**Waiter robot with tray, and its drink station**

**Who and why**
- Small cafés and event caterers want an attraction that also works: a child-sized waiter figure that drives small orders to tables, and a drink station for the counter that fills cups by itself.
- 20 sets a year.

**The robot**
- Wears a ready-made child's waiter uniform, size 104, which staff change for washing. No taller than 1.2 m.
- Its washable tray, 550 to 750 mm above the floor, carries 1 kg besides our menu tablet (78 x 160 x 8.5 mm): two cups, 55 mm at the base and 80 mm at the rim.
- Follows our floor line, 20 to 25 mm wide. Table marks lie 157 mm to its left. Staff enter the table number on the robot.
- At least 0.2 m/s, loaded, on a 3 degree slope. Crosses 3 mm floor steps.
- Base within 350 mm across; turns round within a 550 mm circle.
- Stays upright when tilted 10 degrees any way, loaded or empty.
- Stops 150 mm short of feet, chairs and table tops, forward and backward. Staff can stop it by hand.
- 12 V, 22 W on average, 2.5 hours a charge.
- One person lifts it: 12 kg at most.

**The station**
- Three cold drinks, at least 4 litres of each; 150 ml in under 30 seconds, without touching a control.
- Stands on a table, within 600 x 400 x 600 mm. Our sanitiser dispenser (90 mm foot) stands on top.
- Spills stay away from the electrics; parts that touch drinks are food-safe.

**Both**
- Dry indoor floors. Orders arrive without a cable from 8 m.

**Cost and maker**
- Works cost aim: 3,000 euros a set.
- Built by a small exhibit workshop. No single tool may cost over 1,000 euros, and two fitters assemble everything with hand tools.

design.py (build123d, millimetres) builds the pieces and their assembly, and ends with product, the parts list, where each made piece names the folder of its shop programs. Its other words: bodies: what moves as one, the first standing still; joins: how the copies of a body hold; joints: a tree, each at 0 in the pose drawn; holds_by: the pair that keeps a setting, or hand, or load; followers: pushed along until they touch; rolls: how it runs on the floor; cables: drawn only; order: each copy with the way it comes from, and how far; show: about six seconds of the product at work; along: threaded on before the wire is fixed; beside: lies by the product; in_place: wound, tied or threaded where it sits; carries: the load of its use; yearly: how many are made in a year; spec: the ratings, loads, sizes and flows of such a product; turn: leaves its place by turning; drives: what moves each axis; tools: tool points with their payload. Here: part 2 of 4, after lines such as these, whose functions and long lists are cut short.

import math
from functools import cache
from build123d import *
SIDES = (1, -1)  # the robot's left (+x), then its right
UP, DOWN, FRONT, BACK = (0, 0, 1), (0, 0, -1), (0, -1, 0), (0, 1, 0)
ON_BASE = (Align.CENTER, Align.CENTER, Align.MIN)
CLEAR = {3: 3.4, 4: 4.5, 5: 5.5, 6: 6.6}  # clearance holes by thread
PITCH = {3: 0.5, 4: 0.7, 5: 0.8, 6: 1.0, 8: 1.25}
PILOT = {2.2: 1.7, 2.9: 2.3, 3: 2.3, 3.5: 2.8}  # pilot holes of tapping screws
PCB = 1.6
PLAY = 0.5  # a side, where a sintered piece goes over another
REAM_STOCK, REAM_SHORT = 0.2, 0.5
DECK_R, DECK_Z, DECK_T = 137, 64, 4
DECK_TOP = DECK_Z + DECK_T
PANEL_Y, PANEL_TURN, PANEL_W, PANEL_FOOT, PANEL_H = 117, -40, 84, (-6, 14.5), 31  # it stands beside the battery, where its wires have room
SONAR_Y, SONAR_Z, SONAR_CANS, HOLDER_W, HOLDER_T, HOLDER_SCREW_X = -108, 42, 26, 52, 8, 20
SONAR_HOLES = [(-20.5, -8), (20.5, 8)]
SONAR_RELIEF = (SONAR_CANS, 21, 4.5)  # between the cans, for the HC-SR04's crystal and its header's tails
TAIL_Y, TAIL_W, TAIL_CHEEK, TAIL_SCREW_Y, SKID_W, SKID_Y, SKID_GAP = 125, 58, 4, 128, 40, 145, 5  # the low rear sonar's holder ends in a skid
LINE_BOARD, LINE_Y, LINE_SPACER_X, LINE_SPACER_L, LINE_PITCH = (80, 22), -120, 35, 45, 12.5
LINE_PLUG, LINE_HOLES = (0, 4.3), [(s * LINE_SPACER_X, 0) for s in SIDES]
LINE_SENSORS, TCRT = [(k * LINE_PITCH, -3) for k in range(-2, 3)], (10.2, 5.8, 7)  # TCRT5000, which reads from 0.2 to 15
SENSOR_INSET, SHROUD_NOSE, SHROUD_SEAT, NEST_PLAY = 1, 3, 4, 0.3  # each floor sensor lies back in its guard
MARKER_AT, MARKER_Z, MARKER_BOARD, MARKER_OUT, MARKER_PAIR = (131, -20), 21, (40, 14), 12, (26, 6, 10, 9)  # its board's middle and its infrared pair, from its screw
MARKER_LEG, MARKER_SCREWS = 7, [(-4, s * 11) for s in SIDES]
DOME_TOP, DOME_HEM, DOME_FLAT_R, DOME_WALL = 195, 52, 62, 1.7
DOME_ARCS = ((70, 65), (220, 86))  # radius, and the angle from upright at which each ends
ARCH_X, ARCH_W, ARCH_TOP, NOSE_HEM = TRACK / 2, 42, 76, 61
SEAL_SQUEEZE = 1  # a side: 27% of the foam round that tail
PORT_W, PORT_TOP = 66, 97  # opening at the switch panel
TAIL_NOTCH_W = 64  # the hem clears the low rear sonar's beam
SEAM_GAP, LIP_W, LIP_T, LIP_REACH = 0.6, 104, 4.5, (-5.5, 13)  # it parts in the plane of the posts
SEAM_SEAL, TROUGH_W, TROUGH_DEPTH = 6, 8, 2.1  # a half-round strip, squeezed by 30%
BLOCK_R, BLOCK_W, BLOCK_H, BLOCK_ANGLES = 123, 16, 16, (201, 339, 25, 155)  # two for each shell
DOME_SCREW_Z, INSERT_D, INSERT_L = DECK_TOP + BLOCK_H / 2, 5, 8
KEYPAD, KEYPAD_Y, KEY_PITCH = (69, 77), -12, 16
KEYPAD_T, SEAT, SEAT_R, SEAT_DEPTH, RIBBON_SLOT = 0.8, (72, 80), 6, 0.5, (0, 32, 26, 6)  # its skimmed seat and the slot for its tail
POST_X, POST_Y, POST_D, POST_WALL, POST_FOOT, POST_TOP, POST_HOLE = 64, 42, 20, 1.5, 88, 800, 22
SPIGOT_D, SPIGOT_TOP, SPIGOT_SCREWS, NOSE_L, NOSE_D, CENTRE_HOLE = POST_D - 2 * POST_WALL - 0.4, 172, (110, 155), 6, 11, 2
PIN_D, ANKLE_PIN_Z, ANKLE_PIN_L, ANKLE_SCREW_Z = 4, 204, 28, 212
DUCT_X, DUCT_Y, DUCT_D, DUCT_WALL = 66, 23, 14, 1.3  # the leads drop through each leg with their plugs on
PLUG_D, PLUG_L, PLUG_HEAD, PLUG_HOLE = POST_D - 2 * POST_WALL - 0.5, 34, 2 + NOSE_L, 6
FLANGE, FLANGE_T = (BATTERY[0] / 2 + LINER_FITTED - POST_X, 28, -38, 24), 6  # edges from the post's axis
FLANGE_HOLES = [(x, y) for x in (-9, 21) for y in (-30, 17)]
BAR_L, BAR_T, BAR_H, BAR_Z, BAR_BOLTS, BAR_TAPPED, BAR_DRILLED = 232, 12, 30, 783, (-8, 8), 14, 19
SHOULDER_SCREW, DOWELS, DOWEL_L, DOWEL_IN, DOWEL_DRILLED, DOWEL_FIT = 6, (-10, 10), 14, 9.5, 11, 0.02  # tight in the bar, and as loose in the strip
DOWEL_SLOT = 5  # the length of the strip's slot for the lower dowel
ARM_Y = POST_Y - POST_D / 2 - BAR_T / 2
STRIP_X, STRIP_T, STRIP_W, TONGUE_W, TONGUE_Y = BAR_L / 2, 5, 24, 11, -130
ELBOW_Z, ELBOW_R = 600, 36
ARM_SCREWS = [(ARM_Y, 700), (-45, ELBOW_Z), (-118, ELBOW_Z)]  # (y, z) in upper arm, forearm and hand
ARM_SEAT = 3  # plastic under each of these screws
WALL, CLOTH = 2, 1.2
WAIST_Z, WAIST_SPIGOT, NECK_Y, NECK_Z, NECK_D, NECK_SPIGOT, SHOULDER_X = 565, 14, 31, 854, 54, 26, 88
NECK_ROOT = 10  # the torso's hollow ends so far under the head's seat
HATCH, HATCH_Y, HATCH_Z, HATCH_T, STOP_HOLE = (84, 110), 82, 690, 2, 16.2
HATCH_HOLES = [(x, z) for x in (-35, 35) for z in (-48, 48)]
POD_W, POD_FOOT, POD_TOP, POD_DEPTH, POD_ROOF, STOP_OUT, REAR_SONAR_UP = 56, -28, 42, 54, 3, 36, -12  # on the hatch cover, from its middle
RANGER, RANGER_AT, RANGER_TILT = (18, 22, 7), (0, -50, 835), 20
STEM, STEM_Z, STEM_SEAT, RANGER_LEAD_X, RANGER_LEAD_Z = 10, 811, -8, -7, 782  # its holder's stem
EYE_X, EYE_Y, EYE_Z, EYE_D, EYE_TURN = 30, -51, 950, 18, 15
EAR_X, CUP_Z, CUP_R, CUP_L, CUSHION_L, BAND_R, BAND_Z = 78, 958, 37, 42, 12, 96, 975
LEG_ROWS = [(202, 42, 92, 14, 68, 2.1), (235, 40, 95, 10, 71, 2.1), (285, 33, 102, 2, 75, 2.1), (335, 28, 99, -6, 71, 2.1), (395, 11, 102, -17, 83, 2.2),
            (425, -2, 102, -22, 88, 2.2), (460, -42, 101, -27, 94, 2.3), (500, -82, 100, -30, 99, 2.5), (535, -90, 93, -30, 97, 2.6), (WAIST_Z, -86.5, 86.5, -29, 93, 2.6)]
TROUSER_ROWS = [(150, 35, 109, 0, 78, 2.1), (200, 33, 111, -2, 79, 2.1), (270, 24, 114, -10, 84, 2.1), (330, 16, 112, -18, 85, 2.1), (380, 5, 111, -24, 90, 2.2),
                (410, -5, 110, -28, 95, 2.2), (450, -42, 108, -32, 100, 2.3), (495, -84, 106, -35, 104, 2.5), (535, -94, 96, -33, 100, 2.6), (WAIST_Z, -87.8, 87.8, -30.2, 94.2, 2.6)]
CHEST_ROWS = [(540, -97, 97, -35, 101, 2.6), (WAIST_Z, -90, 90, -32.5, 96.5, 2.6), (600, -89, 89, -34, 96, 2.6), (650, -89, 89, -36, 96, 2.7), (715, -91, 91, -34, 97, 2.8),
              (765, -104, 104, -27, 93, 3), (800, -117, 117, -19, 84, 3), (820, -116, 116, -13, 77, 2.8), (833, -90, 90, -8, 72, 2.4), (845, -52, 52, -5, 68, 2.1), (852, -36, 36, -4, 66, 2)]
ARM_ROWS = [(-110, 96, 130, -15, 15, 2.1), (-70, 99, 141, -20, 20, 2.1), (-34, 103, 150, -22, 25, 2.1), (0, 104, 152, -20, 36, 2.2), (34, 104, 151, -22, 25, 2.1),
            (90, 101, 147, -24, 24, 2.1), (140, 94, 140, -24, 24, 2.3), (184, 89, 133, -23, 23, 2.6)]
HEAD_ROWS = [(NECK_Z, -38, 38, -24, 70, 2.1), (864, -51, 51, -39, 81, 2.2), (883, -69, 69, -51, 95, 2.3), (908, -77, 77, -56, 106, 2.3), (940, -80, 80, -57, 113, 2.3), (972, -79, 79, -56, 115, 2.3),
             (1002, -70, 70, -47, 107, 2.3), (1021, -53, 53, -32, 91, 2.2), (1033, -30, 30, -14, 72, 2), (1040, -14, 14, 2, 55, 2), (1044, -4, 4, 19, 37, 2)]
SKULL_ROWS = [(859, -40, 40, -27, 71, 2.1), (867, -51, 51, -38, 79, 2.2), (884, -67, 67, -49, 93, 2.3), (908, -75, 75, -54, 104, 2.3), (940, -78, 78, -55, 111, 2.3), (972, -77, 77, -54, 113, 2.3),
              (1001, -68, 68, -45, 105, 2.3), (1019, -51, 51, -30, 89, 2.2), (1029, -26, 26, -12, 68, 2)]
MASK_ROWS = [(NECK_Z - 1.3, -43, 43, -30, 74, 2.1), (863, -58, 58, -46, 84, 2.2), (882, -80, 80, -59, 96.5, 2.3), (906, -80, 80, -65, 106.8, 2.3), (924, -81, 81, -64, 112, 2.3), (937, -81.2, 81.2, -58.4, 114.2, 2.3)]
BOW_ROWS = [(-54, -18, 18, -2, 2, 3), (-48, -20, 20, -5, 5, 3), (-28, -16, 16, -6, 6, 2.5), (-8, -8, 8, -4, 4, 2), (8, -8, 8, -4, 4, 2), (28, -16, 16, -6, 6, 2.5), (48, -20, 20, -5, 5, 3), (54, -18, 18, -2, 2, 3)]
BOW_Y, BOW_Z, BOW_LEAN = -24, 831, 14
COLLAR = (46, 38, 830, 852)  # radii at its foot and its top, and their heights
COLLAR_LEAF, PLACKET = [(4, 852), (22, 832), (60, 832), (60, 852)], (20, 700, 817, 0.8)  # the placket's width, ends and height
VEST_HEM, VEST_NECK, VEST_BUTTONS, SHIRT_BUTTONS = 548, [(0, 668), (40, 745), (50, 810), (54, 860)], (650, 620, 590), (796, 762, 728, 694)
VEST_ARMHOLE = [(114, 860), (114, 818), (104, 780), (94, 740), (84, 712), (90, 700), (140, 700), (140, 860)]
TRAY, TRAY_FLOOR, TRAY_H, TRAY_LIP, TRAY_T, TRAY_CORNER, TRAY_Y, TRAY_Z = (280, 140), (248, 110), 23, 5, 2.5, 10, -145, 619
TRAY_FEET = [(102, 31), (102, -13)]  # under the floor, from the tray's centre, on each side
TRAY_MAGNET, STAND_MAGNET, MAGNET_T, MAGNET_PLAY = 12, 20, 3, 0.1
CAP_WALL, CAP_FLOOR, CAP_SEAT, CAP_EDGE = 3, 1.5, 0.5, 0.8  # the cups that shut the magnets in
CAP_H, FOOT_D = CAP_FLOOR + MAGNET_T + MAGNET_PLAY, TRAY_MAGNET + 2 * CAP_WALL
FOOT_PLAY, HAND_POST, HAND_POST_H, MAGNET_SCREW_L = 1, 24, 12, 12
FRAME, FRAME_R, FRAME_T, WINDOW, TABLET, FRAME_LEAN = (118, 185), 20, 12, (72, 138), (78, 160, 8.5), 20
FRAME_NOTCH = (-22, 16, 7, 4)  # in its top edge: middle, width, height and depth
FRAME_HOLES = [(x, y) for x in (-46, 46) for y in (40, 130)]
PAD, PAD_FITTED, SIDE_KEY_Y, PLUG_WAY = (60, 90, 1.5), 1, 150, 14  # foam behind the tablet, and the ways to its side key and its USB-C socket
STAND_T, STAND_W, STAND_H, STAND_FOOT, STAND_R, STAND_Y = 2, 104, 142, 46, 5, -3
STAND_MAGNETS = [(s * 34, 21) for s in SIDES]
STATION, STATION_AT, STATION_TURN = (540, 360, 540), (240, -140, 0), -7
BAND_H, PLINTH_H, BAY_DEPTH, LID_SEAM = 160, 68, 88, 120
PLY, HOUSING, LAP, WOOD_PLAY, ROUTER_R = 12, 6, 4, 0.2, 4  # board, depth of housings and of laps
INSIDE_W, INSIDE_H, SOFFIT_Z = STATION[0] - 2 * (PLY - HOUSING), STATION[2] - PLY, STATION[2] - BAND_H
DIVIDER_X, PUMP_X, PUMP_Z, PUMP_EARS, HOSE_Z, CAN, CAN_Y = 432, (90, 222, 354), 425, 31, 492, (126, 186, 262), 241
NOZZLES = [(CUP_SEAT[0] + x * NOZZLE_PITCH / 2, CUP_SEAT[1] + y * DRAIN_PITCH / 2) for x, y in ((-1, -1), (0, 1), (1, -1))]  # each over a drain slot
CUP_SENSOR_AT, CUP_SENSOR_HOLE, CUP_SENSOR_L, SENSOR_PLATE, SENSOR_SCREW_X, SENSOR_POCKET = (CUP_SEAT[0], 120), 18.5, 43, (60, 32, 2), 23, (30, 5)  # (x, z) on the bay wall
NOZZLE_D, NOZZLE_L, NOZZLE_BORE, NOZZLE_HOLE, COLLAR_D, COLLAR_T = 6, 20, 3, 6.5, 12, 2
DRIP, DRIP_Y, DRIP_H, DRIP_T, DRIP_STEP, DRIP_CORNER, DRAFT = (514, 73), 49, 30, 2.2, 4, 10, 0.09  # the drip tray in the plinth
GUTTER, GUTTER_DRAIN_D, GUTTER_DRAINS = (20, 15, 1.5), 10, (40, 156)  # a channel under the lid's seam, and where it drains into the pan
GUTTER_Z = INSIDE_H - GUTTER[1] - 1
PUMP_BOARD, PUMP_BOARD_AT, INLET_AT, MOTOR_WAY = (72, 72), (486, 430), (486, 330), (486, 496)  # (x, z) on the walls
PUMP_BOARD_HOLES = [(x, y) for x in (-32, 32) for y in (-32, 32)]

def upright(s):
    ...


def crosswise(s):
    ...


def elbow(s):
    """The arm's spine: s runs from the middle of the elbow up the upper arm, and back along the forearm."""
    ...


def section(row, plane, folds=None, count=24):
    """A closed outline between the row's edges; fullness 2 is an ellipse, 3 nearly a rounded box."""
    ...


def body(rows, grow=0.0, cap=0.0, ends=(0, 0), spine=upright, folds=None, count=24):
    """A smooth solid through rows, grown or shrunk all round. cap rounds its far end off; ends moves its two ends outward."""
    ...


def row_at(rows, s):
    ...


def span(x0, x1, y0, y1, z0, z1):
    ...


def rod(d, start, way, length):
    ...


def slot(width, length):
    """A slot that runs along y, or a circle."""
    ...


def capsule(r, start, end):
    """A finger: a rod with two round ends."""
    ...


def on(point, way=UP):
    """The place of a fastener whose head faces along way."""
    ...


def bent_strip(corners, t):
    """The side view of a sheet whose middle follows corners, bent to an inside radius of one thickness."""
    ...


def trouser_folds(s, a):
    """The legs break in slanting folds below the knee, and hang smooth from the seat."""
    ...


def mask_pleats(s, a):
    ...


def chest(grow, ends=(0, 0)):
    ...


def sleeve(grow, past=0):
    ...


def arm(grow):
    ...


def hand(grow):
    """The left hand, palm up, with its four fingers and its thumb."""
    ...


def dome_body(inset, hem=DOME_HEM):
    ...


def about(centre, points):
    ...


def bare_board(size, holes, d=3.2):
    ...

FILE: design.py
def sonar_seat(depth):
    """What is cut behind the face that a sonar's board lies on: the bores of its cans, its screws' pilots, and the relief between the cans."""
    with BuildPart() as p:
        with BuildSketch():
            with Locations(*[(side * SONAR_CANS / 2, 0) for side in SIDES]):
                Circle(8.2)
            with Locations(*SONAR_HOLES):
                Circle(PILOT[2.2] / 2)
        extrude(amount=depth)
        Box(*SONAR_RELIEF, align=ON_BASE)
    return p.part


def make_sonar_holder():
    """z points forward, from the sonar's board."""
    top = DECK_Z - SONAR_Z
    with BuildPart() as p:
        with BuildSketch():
            with Locations((0, (top - 13) / 2)):
                RectangleRounded(HOLDER_W, top + 13, 2)
        extrude(amount=HOLDER_T)
        add(sonar_seat(HOLDER_T), mode=Mode.SUBTRACT)
        add([rod(PILOT[2.9], (s * HOLDER_SCREW_X, top, HOLDER_T / 2), FRONT, 11) for s in SIDES], mode=Mode.SUBTRACT)
    return p.part


def make_tail_skid():
    """Holds the low rear sonar. Its toe clears the floor, and catches the robot if it is tipped back over its casters; z points to the rear, from the sonar's board."""
    top, chin, sole, toe = DECK_Z - SONAR_Z, -15, SKID_GAP - SONAR_Z, SKID_Y - TAIL_Y
    with BuildPart() as p:
        with BuildSketch(Plane.XY.offset(-TAIL_CHEEK)):
            with Locations((0, (top + chin) / 2)):
                RectangleRounded(TAIL_W, top - chin, 2)
        extrude(amount=TAIL_CHEEK + HOLDER_T)
        with BuildSketch(Plane.ZY) as side:
            Polygon((-TAIL_CHEEK, chin), (toe - 12, sole), (toe, sole), (toe, sole + 8), (HOLDER_T, chin), align=None)
            fillet(side.vertices().group_by(Axis.Y)[0], 4)
        extrude(amount=SKID_W / 2, both=True)
        add(span(-23.5, 23.5, -11, 11, -TAIL_CHEEK, 0), mode=Mode.SUBTRACT)  # the board lies between its cheeks
        add(sonar_seat(HOLDER_T), mode=Mode.SUBTRACT)
        add([rod(PILOT[2.9], (s * HOLDER_SCREW_X, top, TAIL_SCREW_Y - TAIL_Y), FRONT, 10.5) for s in SIDES], mode=Mode.SUBTRACT)
    return p.part


def make_line_shroud():
    """Lies under the line board, and shades each sensor in a well of its own; its ramps meet a mat's edge or a cable before board and sensors do."""
    half, depth = LINE_BOARD[1] / 2, TCRT[2] + SENSOR_INSET
    nose, lip, ramp = -half - SHROUD_NOSE, -half - NEST_PLAY, depth - 2
    with BuildPart() as p:
        with BuildSketch(Plane.YZ):
            Polygon((nose, PCB), (nose, ramp - depth), (nose + ramp, -depth), (half - ramp, -depth), (half, ramp - depth), (half, 0), (lip, 0), (lip, PCB), align=None)
        extrude(amount=LINE_BOARD[0] / 2, both=True)
        with BuildSketch():
            with Locations(*LINE_SENSORS):
                Rectangle(TCRT[0] + 2 * NEST_PLAY, TCRT[1] + 2 * NEST_PLAY)
            with Locations(*LINE_HOLES):
                Circle(CLEAR[3] / 2)
        extrude(amount=-depth, mode=Mode.SUBTRACT)
        with BuildSketch():  # for the socket's tails
            with Locations(LINE_PLUG):
                SlotOverall(22, 4)
        extrude(amount=-2.5, mode=Mode.SUBTRACT)
        add([rod(6.4, (*h, -SHROUD_SEAT), DOWN, depth) for h in LINE_HOLES], mode=Mode.SUBTRACT)
    return p.part


def make_marker_sensor():
    x, w, l, h = MARKER_PAIR
    with BuildPart() as p:
        with Locations((MARKER_OUT, 0, -PCB)):
            add(bare_board(MARKER_BOARD, [(-MARKER_OUT, 0)]))
        add(span(x - w / 2, x + w / 2, -l / 2, l / 2, -PCB - h, -PCB))  # infrared pair
        add(span(8, 15, -3.5, 3.5, 0, 5))  # trimmer
        add(span(-8, -5, -5, 5, 0, 6))
    return p.part


def make_marker_holder():
    """Hangs on two screws. The marker board lies in its nest, which clocks it, carries it out to its tip and shades its infrared pair; z = 0 is the board's top."""
    x, w, l, h = MARKER_PAIR
    nest = [size + 2 * NEST_PLAY for size in MARKER_BOARD]
    top, depth, heel = DECK_Z - MARKER_Z, PCB + h + SENSOR_INSET, MARKER_OUT - nest[0] / 2 - WALL
    with BuildPart() as p:
        with BuildSketch():
            with Locations((MARKER_OUT, 0)):
                RectangleRounded(nest[0] + 2 * WALL, nest[1] + 2 * WALL, 2 + WALL)
        extrude(amount=-depth)
        chamfer(p.edges().group_by(Axis.Z)[0], 2)
        with BuildSketch(Plane.XZ.offset(nest[1] / 2)):
            Polygon((heel, -8), (12, -8), (12, 0), (1, 14), (1, top), (-15, top), (heel, 10), align=None)
        leg = extrude(amount=MARKER_LEG)
        mirror(leg, about=Plane.XZ)
        with BuildSketch():
            with Locations((MARKER_OUT, 0)):
                RectangleRounded(*nest, 2)
        extrude(amount=-PCB, mode=Mode.SUBTRACT)
        add([span(x0, x1, -5.5, 5.5, -PCB - 2, 0) for x0, x1 in ((-8, -4), (4, x))], mode=Mode.SUBTRACT)  # for the tails under the board
        with Locations((x, 0)):
            Box(w + 2 * PLAY, l + 2 * PLAY, 2 * depth, mode=Mode.SUBTRACT)
        add(rod(PILOT[2.9], (0, 0, 0), DOWN, depth), mode=Mode.SUBTRACT)
        add([rod(PILOT[2.9], (*h, top), DOWN, 11) for h in MARKER_SCREWS], mode=Mode.SUBTRACT)
    return p.part


# ---------------------------------------------------------------- dome: for dry floors indoors, and open underneath so that driver and battery have air

def skirt_at(angle):
    """Where a dome screw bears on the skirt: z points outward, square to it."""
    (small, knee), (large, _) = DOME_ARCS
    centre = Vector(DOME_FLAT_R, 0, DOME_TOP - small) + Vector(UP).rotate(Axis.Y, knee) * (small - large)
    way = Vector(1, 0, 0).rotate(Axis.Y, -math.degrees(math.asin((DOME_SCREW_Z - centre.Z) / large)))
    return Rot(0, 0, angle) * on(centre + way * large, way)


@cache
def dome():
    with BuildPart() as p:
        add(dome_body(0))
        add(dome_body(DOME_WALL, DOME_HEM - 1), mode=Mode.SUBTRACT)
        with BuildSketch(Plane.XY.offset(DOME_TOP)):
            with Locations((0, KEYPAD_Y)):
                RectangleRounded(*SEAT, SEAT_R)
        extrude(amount=-SEAT_DEPTH, mode=Mode.SUBTRACT)
        for s in SIDES:
            add(span(s * ARCH_X - ARCH_W / 2, s * ARCH_X + ARCH_W / 2, -160, -60, 0, ARCH_TOP), mode=Mode.SUBTRACT)
            with BuildSketch(Plane.XY.offset(DOME_TOP)):  # the post, and the leads before it
                with Locations((s * POST_X, (POST_Y + DUCT_Y) / 2)):
                    add(slot(POST_HOLE, POST_HOLE + POST_Y - DUCT_Y))
            extrude(amount=-30, mode=Mode.SUBTRACT)
        add(span(-ARCH_X, ARCH_X, -160, -60, 0, NOSE_HEM), mode=Mode.SUBTRACT)
        add(span(-TAIL_NOTCH_W / 2, TAIL_NOTCH_W / 2, 100, 160, 0, NOSE_HEM), mode=Mode.SUBTRACT)
        add(span(-PORT_W / 2, PORT_W / 2, 100, 160, 0, PORT_TOP).rotate(Axis.Z, PANEL_TURN), mode=Mode.SUBTRACT)
        with Locations(*[skirt_at(a) for a in BLOCK_ANGLES]):
            Cylinder(CLEAR[4] / 2, 4 * DOME_WALL, mode=Mode.SUBTRACT)
        with BuildSketch(Plane.XY.offset(DOME_TOP)):
            with Locations(RIBBON_SLOT[:2]):
                SlotOverall(*RIBBON_SLOT[2:])
        extrude(amount=-5, mode=Mode.SUBTRACT)
    return p.part


def make_front_shell():
    """Goes on first and comes off last, with the figure in place: its keypad is plugged in from behind, while the rear shell is off."""
    with BuildPart() as p:
        add(dome())
        split(bisect_by=Plane((0, POST_Y - SEAM_GAP / 2, 0), z_dir=FRONT))
    return p.part


def make_rear_shell():
    """Two screws free it with the robot standing: the USB socket, the plugs and the posts' screws lie under it."""
    with BuildPart() as p:
        add(dome())
        split(bisect_by=Plane((0, POST_Y + SEAM_GAP / 2, 0), z_dir=BACK))
    return p.part


def make_seam_lip():
    """Cemented under the rear shell's top, from one post's hole to the other. Its trough holds the seam's seal, and ends beyond the boards and the battery;
    the front shell slides on to it and bears there when a key is pressed."""
    (front, back), half = LIP_REACH, TROUGH_W / 2
    with BuildPart() as p:
        with BuildSketch(Plane.YZ):
            Polygon((back, -0.1), (half, -0.1), (half, -TROUGH_DEPTH), (-half, -TROUGH_DEPTH), (-half, -0.4), (front + 0.5, -0.4), (front, -1), (front, -LIP_T), (back, -LIP_T), align=None)
        extrude(amount=LIP_W / 2, both=True)
        with Locations((0, -POST_Y, DOME_WALL - DOME_TOP)):
            add(dome_body(DOME_WALL + 0.1), mode=Mode.INTERSECT)
    return p.part


def make_seam_seal():
    """Drawn at its free size: both shells press on its crown, and shut the seam from below."""
    with BuildPart() as p:
        with BuildSketch(Plane.YZ):
            Circle(SEAM_SEAL / 2)
            split(bisect_by=Plane.ZX)
        extrude(amount=LIP_W / 2, both=True)
    return p.part


def make_ribbon_seal():
    """Foam round the keypad's tail, drawn at its free size: it keeps spilt drink off the controller."""
    with BuildPart() as p:
        with BuildSketch():
            SlotOverall(*(size + 2 * SEAL_SQUEEZE for size in RIBBON_SLOT[2:]))
            Rectangle(21, 0.6, mode=Mode.SUBTRACT)
        extrude(amount=-6)
    return p.part


def make_dome_block():
    """Screwed on the deck, with a lip over its rim; a brass insert takes the shell's screw from outside."""
    with BuildPart() as p:
        add(span(BLOCK_R - 7, 160, -BLOCK_W / 2, BLOCK_W / 2, DECK_Z, DECK_TOP + BLOCK_H))
        add(dome_body(DOME_WALL).rotate(Axis.Z, 180), mode=Mode.INTERSECT)
        add(rod(2 * DECK_R + PLAY, (0, 0, DECK_Z), UP, DECK_T), mode=Mode.SUBTRACT)
        add(span(0, BLOCK_R + 5, -BLOCK_W, BLOCK_W, DECK_TOP + 6, DOME_TOP), mode=Mode.SUBTRACT)
        add(rod(CLEAR[4], (BLOCK_R, 0, DECK_TOP), UP, BLOCK_H), mode=Mode.SUBTRACT)
        with Locations(skirt_at(0)):
            Cylinder(INSERT_D / 2, 2 * (INSERT_L + 4), mode=Mode.SUBTRACT)
    return p.part


def make_keypad():
    with BuildPart() as p:
        with BuildSketch():
            RectangleRounded(*KEYPAD, 3)
        extrude(amount=KEYPAD_T)
        with BuildSketch(Plane.XY.offset(KEYPAD_T)):
            with GridLocations(KEY_PITCH, KEY_PITCH + 1, 4, 4):
                RectangleRounded(12, 13, 2)
        extrude(amount=0.6)
    return p.part


# ---------------------------------------------------------------- figure

def make_post():
    """Belongs to the figure, and slips over its spigot on the deck: the figure lifts off to be dressed."""
    with BuildPart() as p:
        with BuildSketch(Plane.XY.offset(POST_FOOT)):
            Circle(POST_D / 2)
            Circle(POST_D / 2 - POST_WALL, mode=Mode.SUBTRACT)
        extrude(amount=POST_TOP - POST_FOOT)
        add([rod(CLEAR[5], (0, -POST_D, BAR_Z + dz), BACK, 2 * POST_D) for dz in BAR_BOLTS], mode=Mode.SUBTRACT)
        add([rod(CLEAR[5], (0, 0, z), BACK, POST_D) for z in SPIGOT_SCREWS], mode=Mode.SUBTRACT)
        add([rod(PIN_D, (-POST_D, 0, z), (1, 0, 0), 2 * POST_D) for z in (ANKLE_PIN_Z, BAR_Z)], mode=Mode.SUBTRACT)
        add(rod(PILOT[3.5], (0, 0, ANKLE_SCREW_Z), BACK, POST_D), mode=Mode.SUBTRACT)
    return p.part


def make_post_spigot():
    """Welded in its flange; the post stands on its shoulder, and two screws draw the post's wall against it."""
    with BuildPart() as p:
        with BuildSketch(Plane.XZ):
            Polygon((0, DECK_TOP), (POST_D / 2, DECK_TOP), (POST_D / 2, POST_FOOT), (SPIGOT_D / 2, POST_FOOT), (SPIGOT_D / 2, SPIGOT_TOP - NOSE_L), (NOSE_D / 2, SPIGOT_TOP),
                    (CENTRE_HOLE * math.tan(math.radians(30)), SPIGOT_TOP), (0, SPIGOT_TOP - CENTRE_HOLE), align=None)
        revolve(axis=Axis.Z)
        add([rod(5, (0, -POST_D, z), BACK, 2 * POST_D) for z in SPIGOT_SCREWS], mode=Mode.SUBTRACT)  # M5
    return p.part


def make_post_plug():
    """Fills the post's top, so that the shoulder bar's bolts don't crush the tube; a pin clocks it, and its nose leads the post into the leg."""
    with BuildPart() as p:
        with BuildSketch(Plane.XZ):
            Polygon((0, -PLUG_L), (PLUG_D / 2, -PLUG_L), (PLUG_D / 2, 0), (POST_D / 2, 0), (POST_D / 2, PLUG_HEAD - NOSE_L), (NOSE_D / 2, PLUG_HEAD), (0, PLUG_HEAD), align=None)
        revolve(axis=Axis.Z)
        chamfer(p.edges().sort_by(Axis.Z)[0], 1)
        add([rod(PLUG_HOLE, (0, -POST_D, BAR_Z + dz - POST_TOP), BACK, 2 * POST_D) for dz in BAR_BOLTS], mode=Mode.SUBTRACT)
        add(rod(PIN_D, (-POST_D, 0, BAR_Z - POST_TOP), (1, 0, 0), 2 * POST_D), mode=Mode.SUBTRACT)
    return p.part


def flange_blank():
    x0, x1, y0, y1 = FLANGE
    with BuildSketch() as s:
        with Locations(((x0 + x1) / 2, (y0 + y1) / 2)):
            RectangleRounded(x1 - x0, y1 - y0, 4)
        Circle(POST_D / 2 + 0.1, mode=Mode.SUBTRACT)
    return s.sketch


def make_post_flange():
    with BuildPart() as p:
        with BuildSketch():
            add(flange_blank())
            with Locations(*FLANGE_HOLES):
                Circle(2.5, mode=Mode.SUBTRACT)  # M5
        extrude(amount=FLANGE_T)
    return p.part


def make_shoulder_bar():
    """Two dowels in each end clock an arm strip, so that both hands come out level, and a screw between them draws it on."""
    with BuildPart() as p:
        Box(BAR_L, BAR_T, BAR_H)
        for s in SIDES:
            add([rod(5, (s * POST_X, -BAR_T, dz), BACK, 2 * BAR_T) for dz in BAR_BOLTS], mode=Mode.SUBTRACT)  # M5 for the posts
            add(rod(SHOULDER_SCREW, (s * BAR_L / 2, 0, 0), (-s, 0, 0), BAR_TAPPED), mode=Mode.SUBTRACT)  # M6
            add(rod(SHOULDER_SCREW - PITCH[SHOULDER_SCREW], (s * BAR_L / 2, 0, 0), (-s, 0, 0), BAR_DRILLED - 1.5), mode=Mode.SUBTRACT)
            add([rod(PIN_D - DOWEL_FIT, (s * BAR_L / 2, 0, dz), (-s, 0, 0), DOWEL_DRILLED - 1.2) for dz in DOWELS], mode=Mode.SUBTRACT)
            with Locations(*[on((s * (BAR_L / 2 - DOWEL_DRILLED + 1.2), 0, dz), (-s, 0, 0)) for dz in DOWELS]):  # the drill's point
                Cone((PIN_D - REAM_STOCK) / 2, 0, 1.2, align=ON_BASE, mode=Mode.SUBTRACT)
    return p.part


def strip_outline(play=0.0):
    """The arm strip from the side (y, z): down from the shoulder, round the elbow, and tapering into the palm."""
    half, tongue, top = STRIP_W / 2 + play, TONGUE_W / 2 + play, BAR_Z + BAR_H / 2 + 1
    with BuildSketch() as s:
        Polygon((ARM_Y + half, ELBOW_Z - half), (ARM_Y + half, top), (ARM_Y - half, top), (ARM_Y - half, ELBOW_Z + half), (-60, ELBOW_Z + half), (-86, ELBOW_Z + tongue),
                (TONGUE_Y - play, ELBOW_Z + tongue), (TONGUE_Y - play, ELBOW_Z - tongue), (-86, ELBOW_Z - tongue), (-60, ELBOW_Z - half), align=None)
        nearest = lambda y, z: s.vertices().sort_by_distance((y, z, 0))[0]
        fillet(nearest(ARM_Y + half, ELBOW_Z - half), 32)
        fillet([nearest(ARM_Y - half, ELBOW_Z + half), nearest(ARM_Y - half, top), nearest(ARM_Y + half, top)], 8)
        fillet(s.vertices().group_by(Axis.X)[0], 3)
    return s.sketch


def strip_blank():
    with BuildSketch() as s:
        add(strip_outline())
        with Locations((ARM_Y, BAR_Z)):
            Circle(CLEAR[SHOULDER_SCREW] / 2, mode=Mode.SUBTRACT)
    return s.sketch


STRIP_DOWELS = STRIP_SLOT_AT, STRIP_HOLE_AT = [(ARM_Y, BAR_Z + dz) for dz in DOWELS]


def dowel_slot():
    with BuildSketch() as s:
        with Locations(STRIP_SLOT_AT):
            add(slot(PIN_D + DOWEL_FIT, DOWEL_SLOT))
    return s.sketch


def make_arm_strip():
    """The upper dowel locates it in a reamed hole; the lower one clocks it in a slot, which takes up the scatter of their distance."""
    with BuildPart() as p:
        with BuildSketch():
            add(strip_blank())
            with Locations(*ARM_SCREWS):
                Circle(2, mode=Mode.SUBTRACT)  # M4
            with Locations(STRIP_HOLE_AT):
                Circle((PIN_D + DOWEL_FIT) / 2, mode=Mode.SUBTRACT)
            add(dowel_slot(), mode=Mode.SUBTRACT)
        extrude(amount=STRIP_T)
    return p.part


def waist_ring(grow, z, height):
    """A prism of the waist's outline, grown or shrunk."""
    _, x0, x1, y0, y1, n = LEG_ROWS[-1]
    return Solid.extrude(Face(section((z, x0 - grow, x1 + grow, y0 - grow, y1 + grow, n), upright(z))), (0, 0, height))


def make_leg_unit():
    """Both legs and the hips in one hollow piece. A sleeve guides each post and a duct the leads; the soles stand on the posts' cross pins, and clock them."""
    ankle_z, back = LEG_ROWS[0][0], LEG_ROWS[-1][4]
    with BuildPart() as room:
        add(body(LEG_ROWS, -WALL, ends=(-3, -4)))
        add(rod(ANKLE_PIN_L + 4, (POST_X, POST_Y, ankle_z), UP, 24), mode=Mode.SUBTRACT)  # ankle socket
        add(rod(POST_D + 3 * PLAY + 2 * DUCT_WALL, (POST_X, POST_Y, ankle_z), UP, WAIST_Z), mode=Mode.SUBTRACT)
        add(rod(DUCT_D + 2 * DUCT_WALL, (DUCT_X, DUCT_Y, ankle_z), UP, WAIST_Z), mode=Mode.SUBTRACT)
        add(rod(14, (POST_X, POST_Y, ANKLE_SCREW_Z), BACK, 40), mode=Mode.SUBTRACT)
    with BuildPart() as p:
        add(body(LEG_ROWS))
        add(room.part, mode=Mode.SUBTRACT)
        split(bisect_by=Plane.YZ)
        mirror(about=Plane.YZ)
        add(waist_ring(-5.5, WAIST_Z - 1, WAIST_SPIGOT + 1))
        add(waist_ring(-8.5, WAIST_Z, WAIST_SPIGOT + 1), mode=Mode.SUBTRACT)
        add(span(-8, 8, back - 17, back - 7, WAIST_Z - 1, WAIST_Z + WAIST_SPIGOT))  # boss of the waist's lock screw
        add(rod(PILOT[3.5], (0, back, WAIST_Z + WAIST_SPIGOT / 2), FRONT, 20), mode=Mode.SUBTRACT)
        add(rod(76, (0, NECK_Y, WAIST_Z - 6), UP, 8), mode=Mode.SUBTRACT)
        for s in SIDES:
            add(rod(POST_D + 2 * PLAY, (s * POST_X, POST_Y, ankle_z - 1), UP, 27), mode=Mode.SUBTRACT)
            add(rod(POST_D + 3 * PLAY, (s * POST_X, POST_Y, ankle_z + 24), UP, WAIST_Z - ankle_z - 23), mode=Mode.SUBTRACT)
            add(rod(DUCT_D, (s * DUCT_X, DUCT_Y, ankle_z - 1), UP, WAIST_Z - ankle_z + 2), mode=Mode.SUBTRACT)
            with Locations((s * POST_X, POST_Y, ANKLE_PIN_Z + PIN_D / 2)):
                Box(ANKLE_PIN_L + 2 * PLAY, PIN_D + PLAY, 2 * PIN_D, align=(Align.CENTER, Align.CENTER, Align.MAX), mode=Mode.SUBTRACT)
            with Locations((s * POST_X, POST_Y, ankle_z)):
                Cone(POST_D / 2 + PLAY + 1, POST_D / 2 + PLAY, 1, align=ON_BASE, mode=Mode.SUBTRACT)
            add(rod(3.9, (s * POST_X, POST_Y, ANKLE_SCREW_Z), BACK, 40), mode=Mode.SUBTRACT)
            add(rod(8, (s * POST_X, POST_Y + POST_D / 2 + 4, ANKLE_SCREW_Z), BACK, 40), mode=Mode.SUBTRACT)
    return p.part


def stem(grow, end):
    """The square stem of the range sensor's holder, as far back as y = end."""
    half = STEM / 2 + grow
    return span(-half, half, RANGER_AT[1] + 5, end, STEM_Z - half, STEM_Z + half)


def make_torso():
    """Sits on the waist spigot, with flat shoulder faces, a neck spigot and a hatch in its back."""
    back, w, h = LEG_ROWS[-1][4], *HATCH
    with BuildPart() as room:
        add(chest(-3.5 - WALL, (-6, 0)))
        add(span(WALL - SHOULDER_X, SHOULDER_X - WALL, -60, 120, WAIST_Z + WAIST_SPIGOT + 4, NECK_Z - NECK_ROOT), mode=Mode.INTERSECT)
        add(span(-w / 2 - 3, w / 2 + 3, HATCH_Y - 7, 120, HATCH_Z - h / 2 - 3, HATCH_Z + h / 2 + 3), mode=Mode.SUBTRACT)
        add(stem(4, STEM_SEAT + 11), mode=Mode.SUBTRACT)
    with BuildPart() as p:
        add(chest(-3.5, (0, -4)))
        add(span(-SHOULDER_X, SHOULDER_X, -60, 120, WAIST_Z, NECK_Z), mode=Mode.INTERSECT)
        add(rod(NECK_D + 8, (0, NECK_Y, NECK_Z - 18), UP, 18))
        add(rod(NECK_D, (0, NECK_Y, NECK_Z), UP, NECK_SPIGOT))
        chamfer(p.edges().group_by(Axis.Z)[-1], 1)
        add(room.part, mode=Mode.SUBTRACT)
        add(waist_ring(-5.5 + PLAY, WAIST_Z - 1, WAIST_SPIGOT + 6), mode=Mode.SUBTRACT)
        add(rod(NECK_D - 18, (0, NECK_Y, NECK_Z - 30), UP, 60), mode=Mode.SUBTRACT)
        add(rod(PILOT[3.5], (0, NECK_Y, NECK_Z + NECK_SPIGOT / 2), BACK, 40), mode=Mode.SUBTRACT)
        add(rod(3.9, (0, back + 5, WAIST_Z + WAIST_SPIGOT / 2), FRONT, 15), mode=Mode.SUBTRACT)
        add(rod(8, (0, back - 3, WAIST_Z + WAIST_SPIGOT / 2), BACK, 10), mode=Mode.SUBTRACT)
        add(shoulder_window(-100, 3 * PLAY), mode=Mode.SUBTRACT)
        add(stem(0.3, STEM_SEAT), mode=Mode.SUBTRACT)
        add(rod(PILOT[2.9], (0, STEM_SEAT, STEM_Z), BACK, 12), mode=Mode.SUBTRACT)
        add(rod(DUCT_D, (0, 0, RANGER_LEAD_Z), FRONT, 40), mode=Mode.SUBTRACT)  # passes the range sensor's plug
        with BuildSketch(Plane.XZ.offset(-POST_Y)):  # a key reaches the shoulder bar's bolts
            with Locations(*[(s * POST_X, BAR_Z) for s in SIDES]):
                SlotCenterToCenter(BAR_BOLTS[1] - BAR_BOLTS[0], 12, rotation=90)
        extrude(amount=-70, mode=Mode.SUBTRACT)
        with BuildSketch(Plane.XZ.offset(-HATCH_Y)):
            with Locations((0, HATCH_Z)):
                RectangleRounded(w + 0.8, h + 0.8, 6.4)
        extrude(amount=-30, mode=Mode.SUBTRACT)
        with BuildSketch(Plane.XZ.offset(-HATCH_Y)):
            with Locations((0, HATCH_Z)):
                RectangleRounded(w - 8, h - 8, 22)
                with Locations(*HATCH_HOLES):
                    Circle(PILOT[2.9] / 2)
        extrude(amount=10, mode=Mode.SUBTRACT)
    return p.part


def shoulder_window(x0, play):
    return span(x0, STRIP_X + 1, ARM_Y - BAR_T / 2 - play, ARM_Y + BAR_T / 2 + play, BAR_Z - BAR_H / 2 - play, BAR_Z + BAR_H / 2 + play)


def pod(grow, z0=0):
    """The box on the hatch cover, grown or shrunk; z points to the rear and y up."""
    with BuildPart() as p:
        with BuildSketch(Plane.XY.offset(z0)):
            with Locations((0, (POD_TOP + POD_FOOT) / 2)):
                RectangleRounded(POD_W + 2 * grow, POD_TOP - POD_FOOT + 2 * grow, 5 + grow)
        extrude(amount=POD_DEPTH + grow - z0)
    return p.part


def make_hatch_cover():
    """Its box stands out through the uniform: the stop button on top is struck downward, over the casters, and a sonar looks to the rear."""
    with BuildPart() as room:
        add(pod(-WALL))
        add(span(-POD_W, POD_W, POD_TOP - POD_ROOF, POD_TOP, 0, POD_DEPTH), mode=Mode.SUBTRACT)
        add(span(-POD_W, POD_W, POD_FOOT, REAR_SONAR_UP + 13, POD_DEPTH - HOLDER_T - WALL, POD_DEPTH), mode=Mode.SUBTRACT)  # the sonar's pad
    with BuildPart() as p:
        with BuildSketch():
            RectangleRounded(*HATCH, 6)
            with Locations(*HATCH_HOLES):
                Circle(1.6, mode=Mode.SUBTRACT)
        extrude(amount=HATCH_T)
        add(pod(0))
        fillet(p.edges().group_by(Axis.Z)[-1], 3)
        add(room.part, mode=Mode.SUBTRACT)
        add(rod(STOP_HOLE, (0, POD_TOP, STOP_OUT), FRONT, POD_ROOF), mode=Mode.SUBTRACT)
        with Locations((0, REAR_SONAR_UP, POD_DEPTH - HOLDER_T - WALL)):
            add(sonar_seat(HOLDER_T + WALL), mode=Mode.SUBTRACT)
    return p.part


RANGER_PLACE = Plane(RANGER_AT, x_dir=(1, 0, 0), z_dir=Vector(FRONT).rotate(Axis.X, RANGER_TILT)).location


def make_range_sensor():
    """Time-of-flight sensor with a field of 27 degrees; its window lies at z = 0."""
    with BuildPart() as p:
        with BuildSketch():
            RectangleRounded(*RANGER[:2], 2)
        extrude(amount=-RANGER[2])
        with BuildSketch():
            SlotOverall(10, 5)
        extrude(amount=-0.5, mode=Mode.SUBTRACT)
    return p.part


def make_throat_holder():
    """Its stem passes the shirt's placket under the bow, and is screwed in a square seat of the torso."""
    w, h, t = RANGER
    with BuildPart() as p:
        with BuildSketch(RANGER_PLACE):
            RectangleRounded(w + 2 * WALL, h + 2 * WALL, 4)
        extrude(amount=-t - WALL)
        add(stem(0, STEM_SEAT))
        add(span(-STEM / 2, STEM / 2, RANGER_AT[1] + 5, RANGER_AT[1] + 12, STEM_Z, RANGER_AT[2] - 8))
        with BuildSketch(RANGER_PLACE):
            RectangleRounded(w + 0.4, h + 0.4, 2.2)
            with Locations((RANGER_LEAD_X, -h / 2)):  # the lead leaves here
                Rectangle(3, 8)
        extrude(amount=-t, mode=Mode.SUBTRACT)
        add(rod(CLEAR[3], (0, STEM_SEAT, STEM_Z), FRONT, 50), mode=Mode.SUBTRACT)
        add(rod(6.2, (0, STEM_SEAT - 5, STEM_Z), FRONT, 50), mode=Mode.SUBTRACT)
    return p.part


def strip_screw(y, z):
    """The hole and counterbore of a screw that goes into the arm strip from outside."""
    face = STRIP_X + STRIP_T
    return rod(CLEAR[4], (face - 1, y, z), (1, 0, 0), 50).fuse(rod(9, (face + ARM_SEAT, y, z), (1, 0, 0), 50))

@cache
def arm_shell():
    """The whole left arm, hollow, with ribs that guide its strip and bosses that bear on it."""
    face = STRIP_X + STRIP_T
    with BuildPart() as room:
        add(arm(-WALL))
        for z in (660, 735):
            add(span(STRIP_X - 4, 170, -20, 70, z, z + 3), mode=Mode.SUBTRACT)
        add(span(STRIP_X - 4, 170, -23, -20, 560, 630), mode=Mode.SUBTRACT)
        for y, z in ARM_SCREWS[:2]:
            add(rod(14, (face, y, z), (1, 0, 0), 50), mode=Mode.SUBTRACT)
    with BuildPart() as p:
        add(arm(0))
        add(room.part, mode=Mode.SUBTRACT)
        extrude(Plane.YZ.offset(STRIP_X - PLAY) * strip_outline(PLAY), amount=STRIP_T + PLAY, dir=(1, 0, 0), mode=Mode.SUBTRACT)
        for y, z in ARM_SCREWS[:2]:
            add(strip_screw(y, z), mode=Mode.SUBTRACT)
    return p.part


def make_left_upper_arm():
    with BuildPart() as p:
        add(arm_shell())
        split(bisect_by=elbow(0).offset(PLAY))
        add(shoulder_window(SHOULDER_X - 5, 2 * PLAY), mode=Mode.SUBTRACT)
        add(rod(12, (STRIP_X + 1, ARM_Y, BAR_Z), (1, 0, 0), 40), mode=Mode.SUBTRACT)  # passes the shoulder's screw
    return p.part


def make_left_forearm():
    with BuildPart() as p:
        add(arm_shell())
        split(bisect_by=elbow(0).offset(-PLAY), keep=Keep.BOTTOM)
        split(bisect_by=elbow(ARM_ROWS[0][0] + PLAY))
        add(span(STRIP_X - PLAY, STRIP_X + STRIP_T, 0, ARM_Y + STRIP_W, ELBOW_Z - STRIP_W / 2 - PLAY, ELBOW_Z), mode=Mode.SUBTRACT)  # it slides on along the strip
    return p.part


def tray_posts(d, z, height):
    return [rod(d, (x, TRAY_Y + y, z), UP, height) for x, y in TRAY_FEET]


SOCKET_FLOOR, SOCKET_RIM = TRAY_Z + CAP_SEAT - CAP_H, TRAY_Z - PLAY


def make_left_hand():
    """Each of its two posts has a socket for a foot of the tray, with a magnet screwed flush in its floor."""
    socket_r = FOOT_D / 2 + FOOT_PLAY
    with BuildPart() as p:
        add(hand(0))
        add(tray_posts(HAND_POST, SOCKET_RIM - HAND_POST_H, HAND_POST_H))
        add(tray_posts(2 * socket_r, SOCKET_FLOOR, CAP_H), mode=Mode.SUBTRACT)
        add(tray_posts(TRAY_MAGNET + 2 * NEST_PLAY, SOCKET_FLOOR - MAGNET_T, CAP_H), mode=Mode.SUBTRACT)
        add(tray_posts(PILOT[3], SOCKET_FLOOR - MAGNET_SCREW_L - 1, MAGNET_SCREW_L), mode=Mode.SUBTRACT)
        with Locations(*[(x, TRAY_Y + y, SOCKET_RIM - CAP_EDGE) for x, y in TRAY_FEET]):
            Cone(socket_r, socket_r + CAP_EDGE, CAP_EDGE, align=ON_BASE, mode=Mode.SUBTRACT)
        add(span(STRIP_X - PLAY, STRIP_X + STRIP_T, TONGUE_Y - 1, -80, ELBOW_Z - TONGUE_W / 2 - 0.4, ELBOW_Z + TONGUE_W / 2 + 0.4), mode=Mode.SUBTRACT)
        add(strip_screw(*ARM_SCREWS[2]), mode=Mode.SUBTRACT)
    return p.part


def mirrored(part):
    with BuildPart() as p:
        add(part.mirror(Plane.YZ))
    return p.part


def make_right_upper_arm():
    return mirrored(make_left_upper_arm())


def make_right_forearm():
    return mirrored(make_left_forearm())


def make_right_hand():
    return mirrored(make_left_hand())


EYES = [on((s * EYE_X, EYE_Y, EYE_Z), (s * math.sin(math.radians(EYE_TURN)), -math.cos(math.radians(EYE_TURN)), 0)) for s in SIDES]


def make_head():
    """A rounded head with a small crest, flat pads under the ear cups, and a socket for the neck."""
    screw_z = NECK_Z + NECK_SPIGOT / 2
    with BuildPart() as room:
        add(body(SKULL_ROWS))
        add(span(WALL - EAR_X, EAR_X - WALL, -90, 150, 800, 1100), mode=Mode.INTERSECT)
        add(rod(NECK_D + 6, (0, NECK_Y, NECK_Z), UP, NECK_SPIGOT), mode=Mode.SUBTRACT)
        add(rod(13, (0, NECK_Y, screw_z), BACK, 80), mode=Mode.SUBTRACT)
        with Locations(*EYES):
            Cylinder(EYE_D / 2 + 2, 10, mode=Mode.SUBTRACT)
    with BuildPart() as p:
        add(body(HEAD_ROWS, count=30))
        add(span(-EAR_X, EAR_X, -90, 150, 800, 1100), mode=Mode.INTERSECT)
        for s in SIDES:  # ear lobes
            add(capsule(6, (s * (EAR_X - 1), 34, 907), (s * (EAR_X - 0.5), 38, 916)))
        add(room.part, mode=Mode.SUBTRACT)
        add(rod(NECK_D + 2 * PLAY, (0, NECK_Y, NECK_Z - 1), UP, NECK_SPIGOT + 2), mode=Mode.SUBTRACT)
        add(rod(3.9, (0, NECK_Y, screw_z), BACK, 80), mode=Mode.SUBTRACT)
        add(rod(8, (0, NECK_Y + NECK_D / 2 + 4, screw_z), BACK, 80), mode=Mode.SUBTRACT)
        with Locations(*EYES):
            Cylinder(EYE_D / 2 + 0.3, 10, align=ON_BASE, mode=Mode.SUBTRACT)
            Cylinder(3.3, 14, mode=Mode.SUBTRACT)
    return p.part


def make_eye():
    with BuildPart() as p:
        with BuildSketch(Plane.XZ):
            with BuildLine():
                Polyline((0, 6.5), (0, -5), (2.5, -5), (3, -4.5), (3, 0), (EYE_D / 2, 0), (EYE_D / 2, 1.5))
                TangentArc((0, 6.5), (EYE_D / 2, 1.5), tangent=(1, 0))
            make_face()
        revolve(axis=Axis.Z)
    return p.part


# ---------------------------------------------------------------- uniform, bought in child's size 104
# Each garment is drawn as it is worn, as one closed skin without its fly or hems

def make_trousers():
    """The hems lie on the front shell, and leave the rear one room to slide off."""
    with BuildPart() as under:
        add(dome_body(-1.5).rotate(Axis.Z, 180))
        split(bisect_by=Plane((0, POST_Y, 0), z_dir=FRONT))
        extrude(under.faces().filter_by(Axis.Y)[0], amount=DECK_R, dir=BACK)
    with BuildPart() as p:
        add(body(TROUSER_ROWS, folds=trouser_folds, count=36))
        add(body(TROUSER_ROWS, -CLOTH, ends=(1, 1), folds=trouser_folds, count=36), mode=Mode.SUBTRACT)
        split(bisect_by=Plane.YZ)
        add(under.part, mode=Mode.SUBTRACT)
        mirror(about=Plane.YZ)
    return p.part


def buttons(heights, proud, d):
    return [rod(d, (0, row_at(CHEST_ROWS, z)[3] - proud, z), BACK, 8) for z in heights]


def stop_opening():
    """A hemmed window round the hatch cover's box."""
    return facing((0, HATCH_Y, HATCH_Z), BACK) * pod(0.5)


def collar(grow):
    r0, r1, z0, z1 = COLLAR
    return Solid.make_cone(r0 + grow, r1 + grow, z1 - z0, Plane((0, NECK_Y, z0)))


def make_shirt():
    width, z0, z1, proud = PLACKET
    with BuildPart() as leaf:  # turned down over the bow tie's band
        with BuildSketch(Plane.XZ.offset(-NECK_Y)):
            Polygon(*COLLAR_LEAF, align=None)
        extrude(amount=60)
        add(collar(2 * CLOTH + 0.2), mode=Mode.INTERSECT)
        add(collar(CLOTH + 0.2) & span(-60, 60, -60, 100, COLLAR[2], COLLAR[3] - 1.5), mode=Mode.SUBTRACT)
        add(collar(-CLOTH), mode=Mode.SUBTRACT)
    with BuildPart() as p:
        add(chest(0, (0, -1)))
        add(chest(proud) & span(-width / 2, width / 2, -60, 0, z0, z1))
        add(sleeve(0))
        add(collar(0))
        add(leaf.part)
        add(buttons(SHIRT_BUTTONS, 2, 8))
        add(chest(-CLOTH, (1, -1.5)), mode=Mode.SUBTRACT)
        add(sleeve(-CLOTH, 1), mode=Mode.SUBTRACT)
        split(bisect_by=Plane.YZ)
        mirror(about=Plane.YZ)
        add(rod(NECK_D + 8.2, (0, NECK_Y, NECK_Z - 30), UP, 40), mode=Mode.SUBTRACT)
        add(span(-105, 105, -45, 110, 500, WAIST_Z), mode=Mode.SUBTRACT)
        add([stem(0.3, 0), rod(4, (0, 0, RANGER_LEAD_Z), FRONT, 40)], mode=Mode.SUBTRACT)  # the placket gapes for the range sensor's stem and lead
        add(stop_opening(), mode=Mode.SUBTRACT)
    return p.part


def make_waistcoat():
    with BuildPart() as p:
        add(chest(0.1 + CLOTH, (CHEST_ROWS[0][0] - VEST_HEM, -3)))
        add(buttons(VEST_BUTTONS, 4, 11))
        add(chest(0.1), mode=Mode.SUBTRACT)
        split(bisect_by=Plane.YZ)
        with BuildSketch(Plane.XZ.offset(-NECK_Y)):
            Polygon(*VEST_NECK, (-10, 860), (-10, VEST_NECK[0][1]), align=None)
        extrude(amount=100, mode=Mode.SUBTRACT)
        add(rod(100, (0, NECK_Y, 826), UP, 40), mode=Mode.SUBTRACT)
        with BuildSketch(Plane.XZ):
            Polygon(*VEST_ARMHOLE, align=None)
        extrude(amount=150, both=True, mode=Mode.SUBTRACT)
        add(sleeve(0.6), mode=Mode.SUBTRACT)
        mirror(about=Plane.YZ)
        add(stop_opening(), mode=Mode.SUBTRACT)
    return p.part


def make_left_glove():
    with BuildPart() as p:
        add(hand(1))
        add(hand(0.1), mode=Mode.SUBTRACT)
        add(tray_posts(HAND_POST + 0.4, SOCKET_RIM - HAND_POST_H - 0.2, HAND_POST_H + 1), mode=Mode.SUBTRACT)
    return p.part


def make_right_glove():
    return mirrored(make_left_glove())


def make_mask():
    with BuildPart() as p:
        add(body(MASK_ROWS, folds=mask_pleats, count=30))
        add(body(MASK_ROWS, -CLOTH, ends=(-CLOTH, 1), folds=mask_pleats, count=30), mode=Mode.SUBTRACT)
        with BuildSketch(Plane.YZ):
            Polygon((-80, 845), (-10, 845), (14, 882), (14, 893), (130, 893), (130, 899), (14, 899), (12, 920), (-10, 930), (-14, 945), (-80, 945), align=None)
        extrude(amount=100, both=True, mode=Mode.INTERSECT)
        add(rod(82, (0, NECK_Y, 840), UP, 20), mode=Mode.SUBTRACT)
    return p.part


def make_bow_tie():
    """Two hollow wings, the knot that gathers them, and the front of the band that is tied round the collar."""
    bow = Pos(0, BOW_Y, BOW_Z) * Rot(-BOW_LEAN, 0, 0)
    with BuildPart() as knot:
        Box(15, 19, 21)
        fillet(knot.edges(), 3)
    with BuildPart() as p:
        add(collar(CLOTH))
        add(span(-20, 20, -60, NECK_Y, COLLAR[2] + 12, COLLAR[3] - 2), mode=Mode.INTERSECT)
        add(span(-5, 5, BOW_Y + 6, 0, BOW_Z + 2, COLLAR[2] + 16))
        with Locations(bow):
            add(body(BOW_ROWS, spine=crosswise, count=20))
            with Locations((0, 2, 0)):
                add(knot.part)
            add(body(BOW_ROWS, -CLOTH, ends=(1, 1), spine=crosswise, count=20), mode=Mode.SUBTRACT)
        add(collar(0), mode=Mode.SUBTRACT)
        add(chest(0.1), mode=Mode.SUBTRACT)
    return p.part


def make_headphones():
    with BuildPart() as p:
        with BuildSketch(Plane.XY.offset(CUP_Z)) as cup:
            with Locations((EAR_X, NECK_Y)):
                Polygon((CUSHION_L, 0), (CUP_L, 0), (CUP_L, 20), (CUP_L - 8, 31), (CUSHION_L, 34), align=None)
            fillet(cup.vertices().filter_by(lambda v: v.X > EAR_X + 30 and v.Y > NECK_Y + 1), 12)
        revolve(axis=Axis((0, NECK_Y, CUP_Z), (1, 0, 0)))
        with BuildSketch(Plane.XY.offset(BAND_Z)):
            with Locations((BAND_R, NECK_Y)):
                RectangleRounded(11, 20, 4)
        revolve(axis=Axis((0, NECK_Y, BAND_Z), FRONT), revolution_arc=90)
        with BuildSketch(Plane.XZ.offset(-NECK_Y)):  # folding knuckle
            with Locations((BAND_R + 4, BAND_Z + 12)):
                Circle(9.5)
        extrude(amount=15, both=True)
        add(rod(9, (EAR_X + CUSHION_L + 7, NECK_Y, CUP_Z), DOWN, CUP_R + 2))  # lead socket under the cup
        mirror(about=Plane.YZ)
    return p.part


def make_ear_cushion():
    """Drawn 0.5 longer than it sits: the band presses it on the head."""
    with BuildPart() as p:
        Cylinder(CUP_R, CUSHION_L + 0.5, align=ON_BASE)
        Hole(CUP_R - 20)
        fillet(p.edges().filter_by(GeomType.CIRCLE), 4)
    return p.part


# ---------------------------------------------------------------- tray and tablet

def tray_body(inset, top):
    """The tray's dish, filled, so far inside its outer face."""
    slope = (TRAY[0] / 2 - TRAY_LIP - TRAY_FLOOR[0] / 2) / (TRAY_H - TRAY_T)
    with BuildPart() as p:
        for z in (inset, top):
            out = slope * z - inset * math.hypot(1, slope)
            with BuildSketch(Plane.XY.offset(z)):
                RectangleRounded(TRAY_FLOOR[0] + 2 * out, TRAY_FLOOR[1] + 2 * out, 6 + out)
        loft(ruled=True)
        fillet(p.edges().group_by(Axis.Z)[0], 4 - inset)
    return p.part


FEET, TRAY_CAPS = [(s * x, y) for s in SIDES for x, y in TRAY_FEET], about((0, STAND_Y), STAND_MAGNETS)
TRAY_SEATS = {d + 2 * (CAP_WALL + MAGNET_PLAY): seats for d, seats in ((TRAY_MAGNET, FEET), (STAND_MAGNET, TRAY_CAPS))}


def magnet_cup(d):
    """A closed pocket for a magnet; its floor lies at z = 0, and its rim is cemented on."""
    with BuildPart() as p:
        Cylinder(d / 2 + CAP_WALL, CAP_H, align=ON_BASE)
        chamfer(p.edges().sort_by(Axis.Z)[0], CAP_EDGE)
        add(rod(d + 2 * MAGNET_PLAY, (0, 0, CAP_FLOOR), UP, CAP_H), mode=Mode.SUBTRACT)
    return p.part


def make_tray_foot():
    return magnet_cup(TRAY_MAGNET)


def make_magnet_cap():
    return magnet_cup(STAND_MAGNET)


def make_tray():
    """Its floor is flat and unpierced; it lifts off the hands to be washed. Feet and caps of the same plastic are solvent-welded in the seats underneath, and shut its magnets in."""
    with BuildPart() as p:
        add(tray_body(0, TRAY_H - TRAY_T))
        with BuildSketch(Plane.XY.offset(TRAY_H)):
            RectangleRounded(*TRAY, TRAY_CORNER)
        extrude(amount=-TRAY_T)
        add(tray_body(TRAY_T, TRAY_H + 1), mode=Mode.SUBTRACT)
        for d, seats in TRAY_SEATS.items():
            add([rod(d, (*h, 0), UP, CAP_SEAT) for h in seats], mode=Mode.SUBTRACT)
    return p.part


LEAN = Vector(0, math.sin(math.radians(FRAME_LEAN)), math.cos(math.radians(FRAME_LEAN)))
STAND_BACK = Plane((0, 0, STAND_T / 2), x_dir=(1, 0, 0), z_dir=(0, -LEAN.Z, LEAN.Y))  # the middle of the stand's leaning sheet
STAND_SIDE = [(LEAN.Y * STAND_H, STAND_T / 2 + LEAN.Z * STAND_H), (0, STAND_T / 2), (STAND_FOOT, STAND_T / 2)]


def make_tablet_stand():
    """Two capped magnets on its foot hold and centre it, through the tray's floor."""
    with BuildPart() as p:
        extrude(Plane.YZ * bent_strip(STAND_SIDE, STAND_T), amount=STAND_W / 2, both=True)
        across = p.edges().filter_by(lambda e: abs(e.length - STAND_T) < 0.01)  # its four corners
        fillet(across, STAND_R)
        with Locations(STAND_BACK):
            with Locations(*FRAME_HOLES):
                Cylinder(CLEAR[3] / 2, 2 * STAND_T, mode=Mode.SUBTRACT)
    return p.part


def make_tablet_frame():
    """Its back lies on z = 0 and its foot at y = 0; the stand shuts the tablet in, on a foam pad. The tablet runs on its own cell."""
    w, h, t = TABLET
    with BuildPart() as p:
        with BuildSketch():
            with Locations((0, FRAME[1] / 2)):
                RectangleRounded(*FRAME, FRAME_R)
        extrude(amount=FRAME_T)
        fillet(p.edges().group_by(Axis.Z)[-1], 3)
        with BuildSketch():
            with Locations((0, FRAME[1] / 2)):
                RectangleRounded(w + 2 * PLAY, h + 2 * PLAY, 6)
            Rectangle(PLUG_WAY, FRAME[1] / 2)  # open below: the charger's plug goes in once the stand is off the tray
        extrude(amount=t + PAD_FITTED, mode=Mode.SUBTRACT)
        add(span(0, FRAME[0], SIDE_KEY_Y - 4, SIDE_KEY_Y + 4, 0, 6), mode=Mode.SUBTRACT)
        with BuildSketch():
            with Locations((0, FRAME[1] / 2)):
                Rectangle(*WINDOW)
        extrude(amount=FRAME_T, mode=Mode.SUBTRACT)
        chamfer(p.faces().sort_by(Axis.Z)[-1].inner_wires()[0].edges(), 1.5)
        add([rod(PILOT[2.9], (*h, 0), UP, 9.5) for h in FRAME_HOLES], mode=Mode.SUBTRACT)
        with BuildSketch(Plane.XY.offset(FRAME_T)):
            with Locations((FRAME_NOTCH[0], FRAME[1])):
                RectangleRounded(FRAME_NOTCH[1], 2 * FRAME_NOTCH[2], 3)
        extrude(amount=-FRAME_NOTCH[3], mode=Mode.SUBTRACT)
    return p.part


def make_tablet():
    with BuildPart() as p:
        with BuildSketch():
            with Locations((0, FRAME[1] / 2)):
                RectangleRounded(*TABLET[:2], 7)
        extrude(amount=TABLET[2])
    return p.part


def make_tart():
    with BuildPart() as p:
        Cone(18.5, 26, 14, align=ON_BASE)
        fillet(p.edges().sort_by(Axis.Z)[-1], 2)
        add(rod(40, (0, 0, 12), UP, 4), mode=Mode.SUBTRACT)
    return p.part


def make_stop_button():
    """Latching mushroom button for a 16 mm hole."""
    with BuildPart() as p:
        with BuildSketch(Plane.XZ) as side:
            Polygon((0, -30), (7, -30), (7, -12), (8, -12), (8, 0), (10, 0), (10, 10), (15, 10), (15, 20), (0, 21), align=None)
            fillet(side.vertices().group_by(Axis.X)[-1].sort_by(Axis.Y)[-1], 4)
        revolve(axis=Axis.Z)
    return p.part


# ---------------------------------------------------------------- drink station: boards lie in x and y, and are cut from above

def board(x0, x1, y0, y1):
    return span(x0, x1, y0, y1, 0, PLY)


def housing(x0, x1, y0, y1, depth):
    """A routed groove for a board between these edges; its round ends lie beyond the board's."""
    long = x1 - x0 > y1 - y0
    more = (ROUTER_R, WOOD_PLAY / 2)[:: 1 if long else -1]
    with BuildPart() as p:
        with BuildSketch(Plane.XY.offset(PLY)):
            with Locations(((x0 + x1) / 2, (y0 + y1) / 2)):
                RectangleRounded(x1 - x0 + 2 * more[0], y1 - y0 + 2 * more[1], ROUTER_R)
        extrude(amount=-depth)
    return p.part


W, D, H = STATION
EDGE, WALL_Y, SHELF_Y = PLY - HOUSING, BAY_DEPTH + PLY, DRIP_Y + DRIP[1] / 2 + PLAY
SIDE_HOUSINGS = {"rebate for the floor": (0, D, -2, PLY), "housing for the shelf": (SHELF_Y, D, PLINTH_H - PLY, PLINTH_H), "housing for the soffit": (0, WALL_Y - 5, SOFFIT_Z, SOFFIT_Z + PLY),
                 "housing for the bay wall": (BAY_DEPTH, WALL_Y, PLINTH_H, H), "its open edge in the cup bay": (BAY_DEPTH - 8, BAY_DEPTH + 4, PLINTH_H - 2, SOFFIT_Z + 2),
                 "rebate for the back": (D - PLY, D + 2, 0, H), "housing for the gutter": (LID_SEAM - GUTTER[0] / 2, LID_SEAM + GUTTER[0] / 2, GUTTER_Z, H)}
END_LAPS = lambda y0, y1: {"lap at the first end": (-2, PLY, y0, y1), "lap at the other end": (W - PLY, W + 2, y0, y1)}
DIVIDER_HOUSING, WALL_HOUSING = (DIVIDER_X, DIVIDER_X + PLY, PLINTH_H, H), (-DIVIDER_X - PLY, -DIVIDER_X, PLINTH_H, H)


def side_outline():
    front, top = PLY - LAP, INSIDE_H + LAP
    with BuildSketch() as s:
        Polygon((front, 0), (D, 0), (D, top), (front, top), (front, SOFFIT_Z), (BAY_DEPTH, SOFFIT_Z), (BAY_DEPTH, PLINTH_H), (front, PLINTH_H), align=None)
        fillet(s.vertices().filter_by(lambda v: abs(v.X - BAY_DEPTH) < 1), ROUTER_R + 0.5)
    return s.sketch


def make_left_side():
    with BuildPart() as p:
        extrude(side_outline(), amount=PLY)
        for groove in SIDE_HOUSINGS.values():
            add(housing(*groove, HOUSING), mode=Mode.SUBTRACT)
    return p.part


def make_right_side():
    return mirrored(make_left_side())


def make_station_floor():
    with BuildPart() as p:
        add(board(EDGE, W - EDGE, PLY, D - PLY))
    return p.part


def make_shelf():
    """Carries the bay wall and the containers, and on its nose the drip tray's rear flange."""
    with BuildPart() as p:
        add(board(EDGE, W - EDGE, SHELF_Y, D - PLY))
    return p.part


def make_soffit():
    with BuildPart() as p:
        add(board(EDGE, W - EDGE, PLY, BAY_DEPTH))
        add([rod(NOZZLE_HOLE, (*h, 0), UP, PLY) for h in NOZZLES], mode=Mode.SUBTRACT)
    return p.part


def behind(points):
    """Points (x, z) of the station as they lie on a board that is cut from the back."""
    return [(-x, z) for x, z in points]


PUMP_SCREWS = [(x + s * PUMP_EARS, PUMP_Z) for x in PUMP_X for s in SIDES]
PUMP_BOARD_SCREWS = about(PUMP_BOARD_AT, PUMP_BOARD_HOLES)
SENSOR_PLATE_HOLES = [(s * SENSOR_SCREW_X, 0) for s in SIDES]
SENSOR_PLATE_SCREWS = about(CUP_SENSOR_AT, SENSOR_PLATE_HOLES)
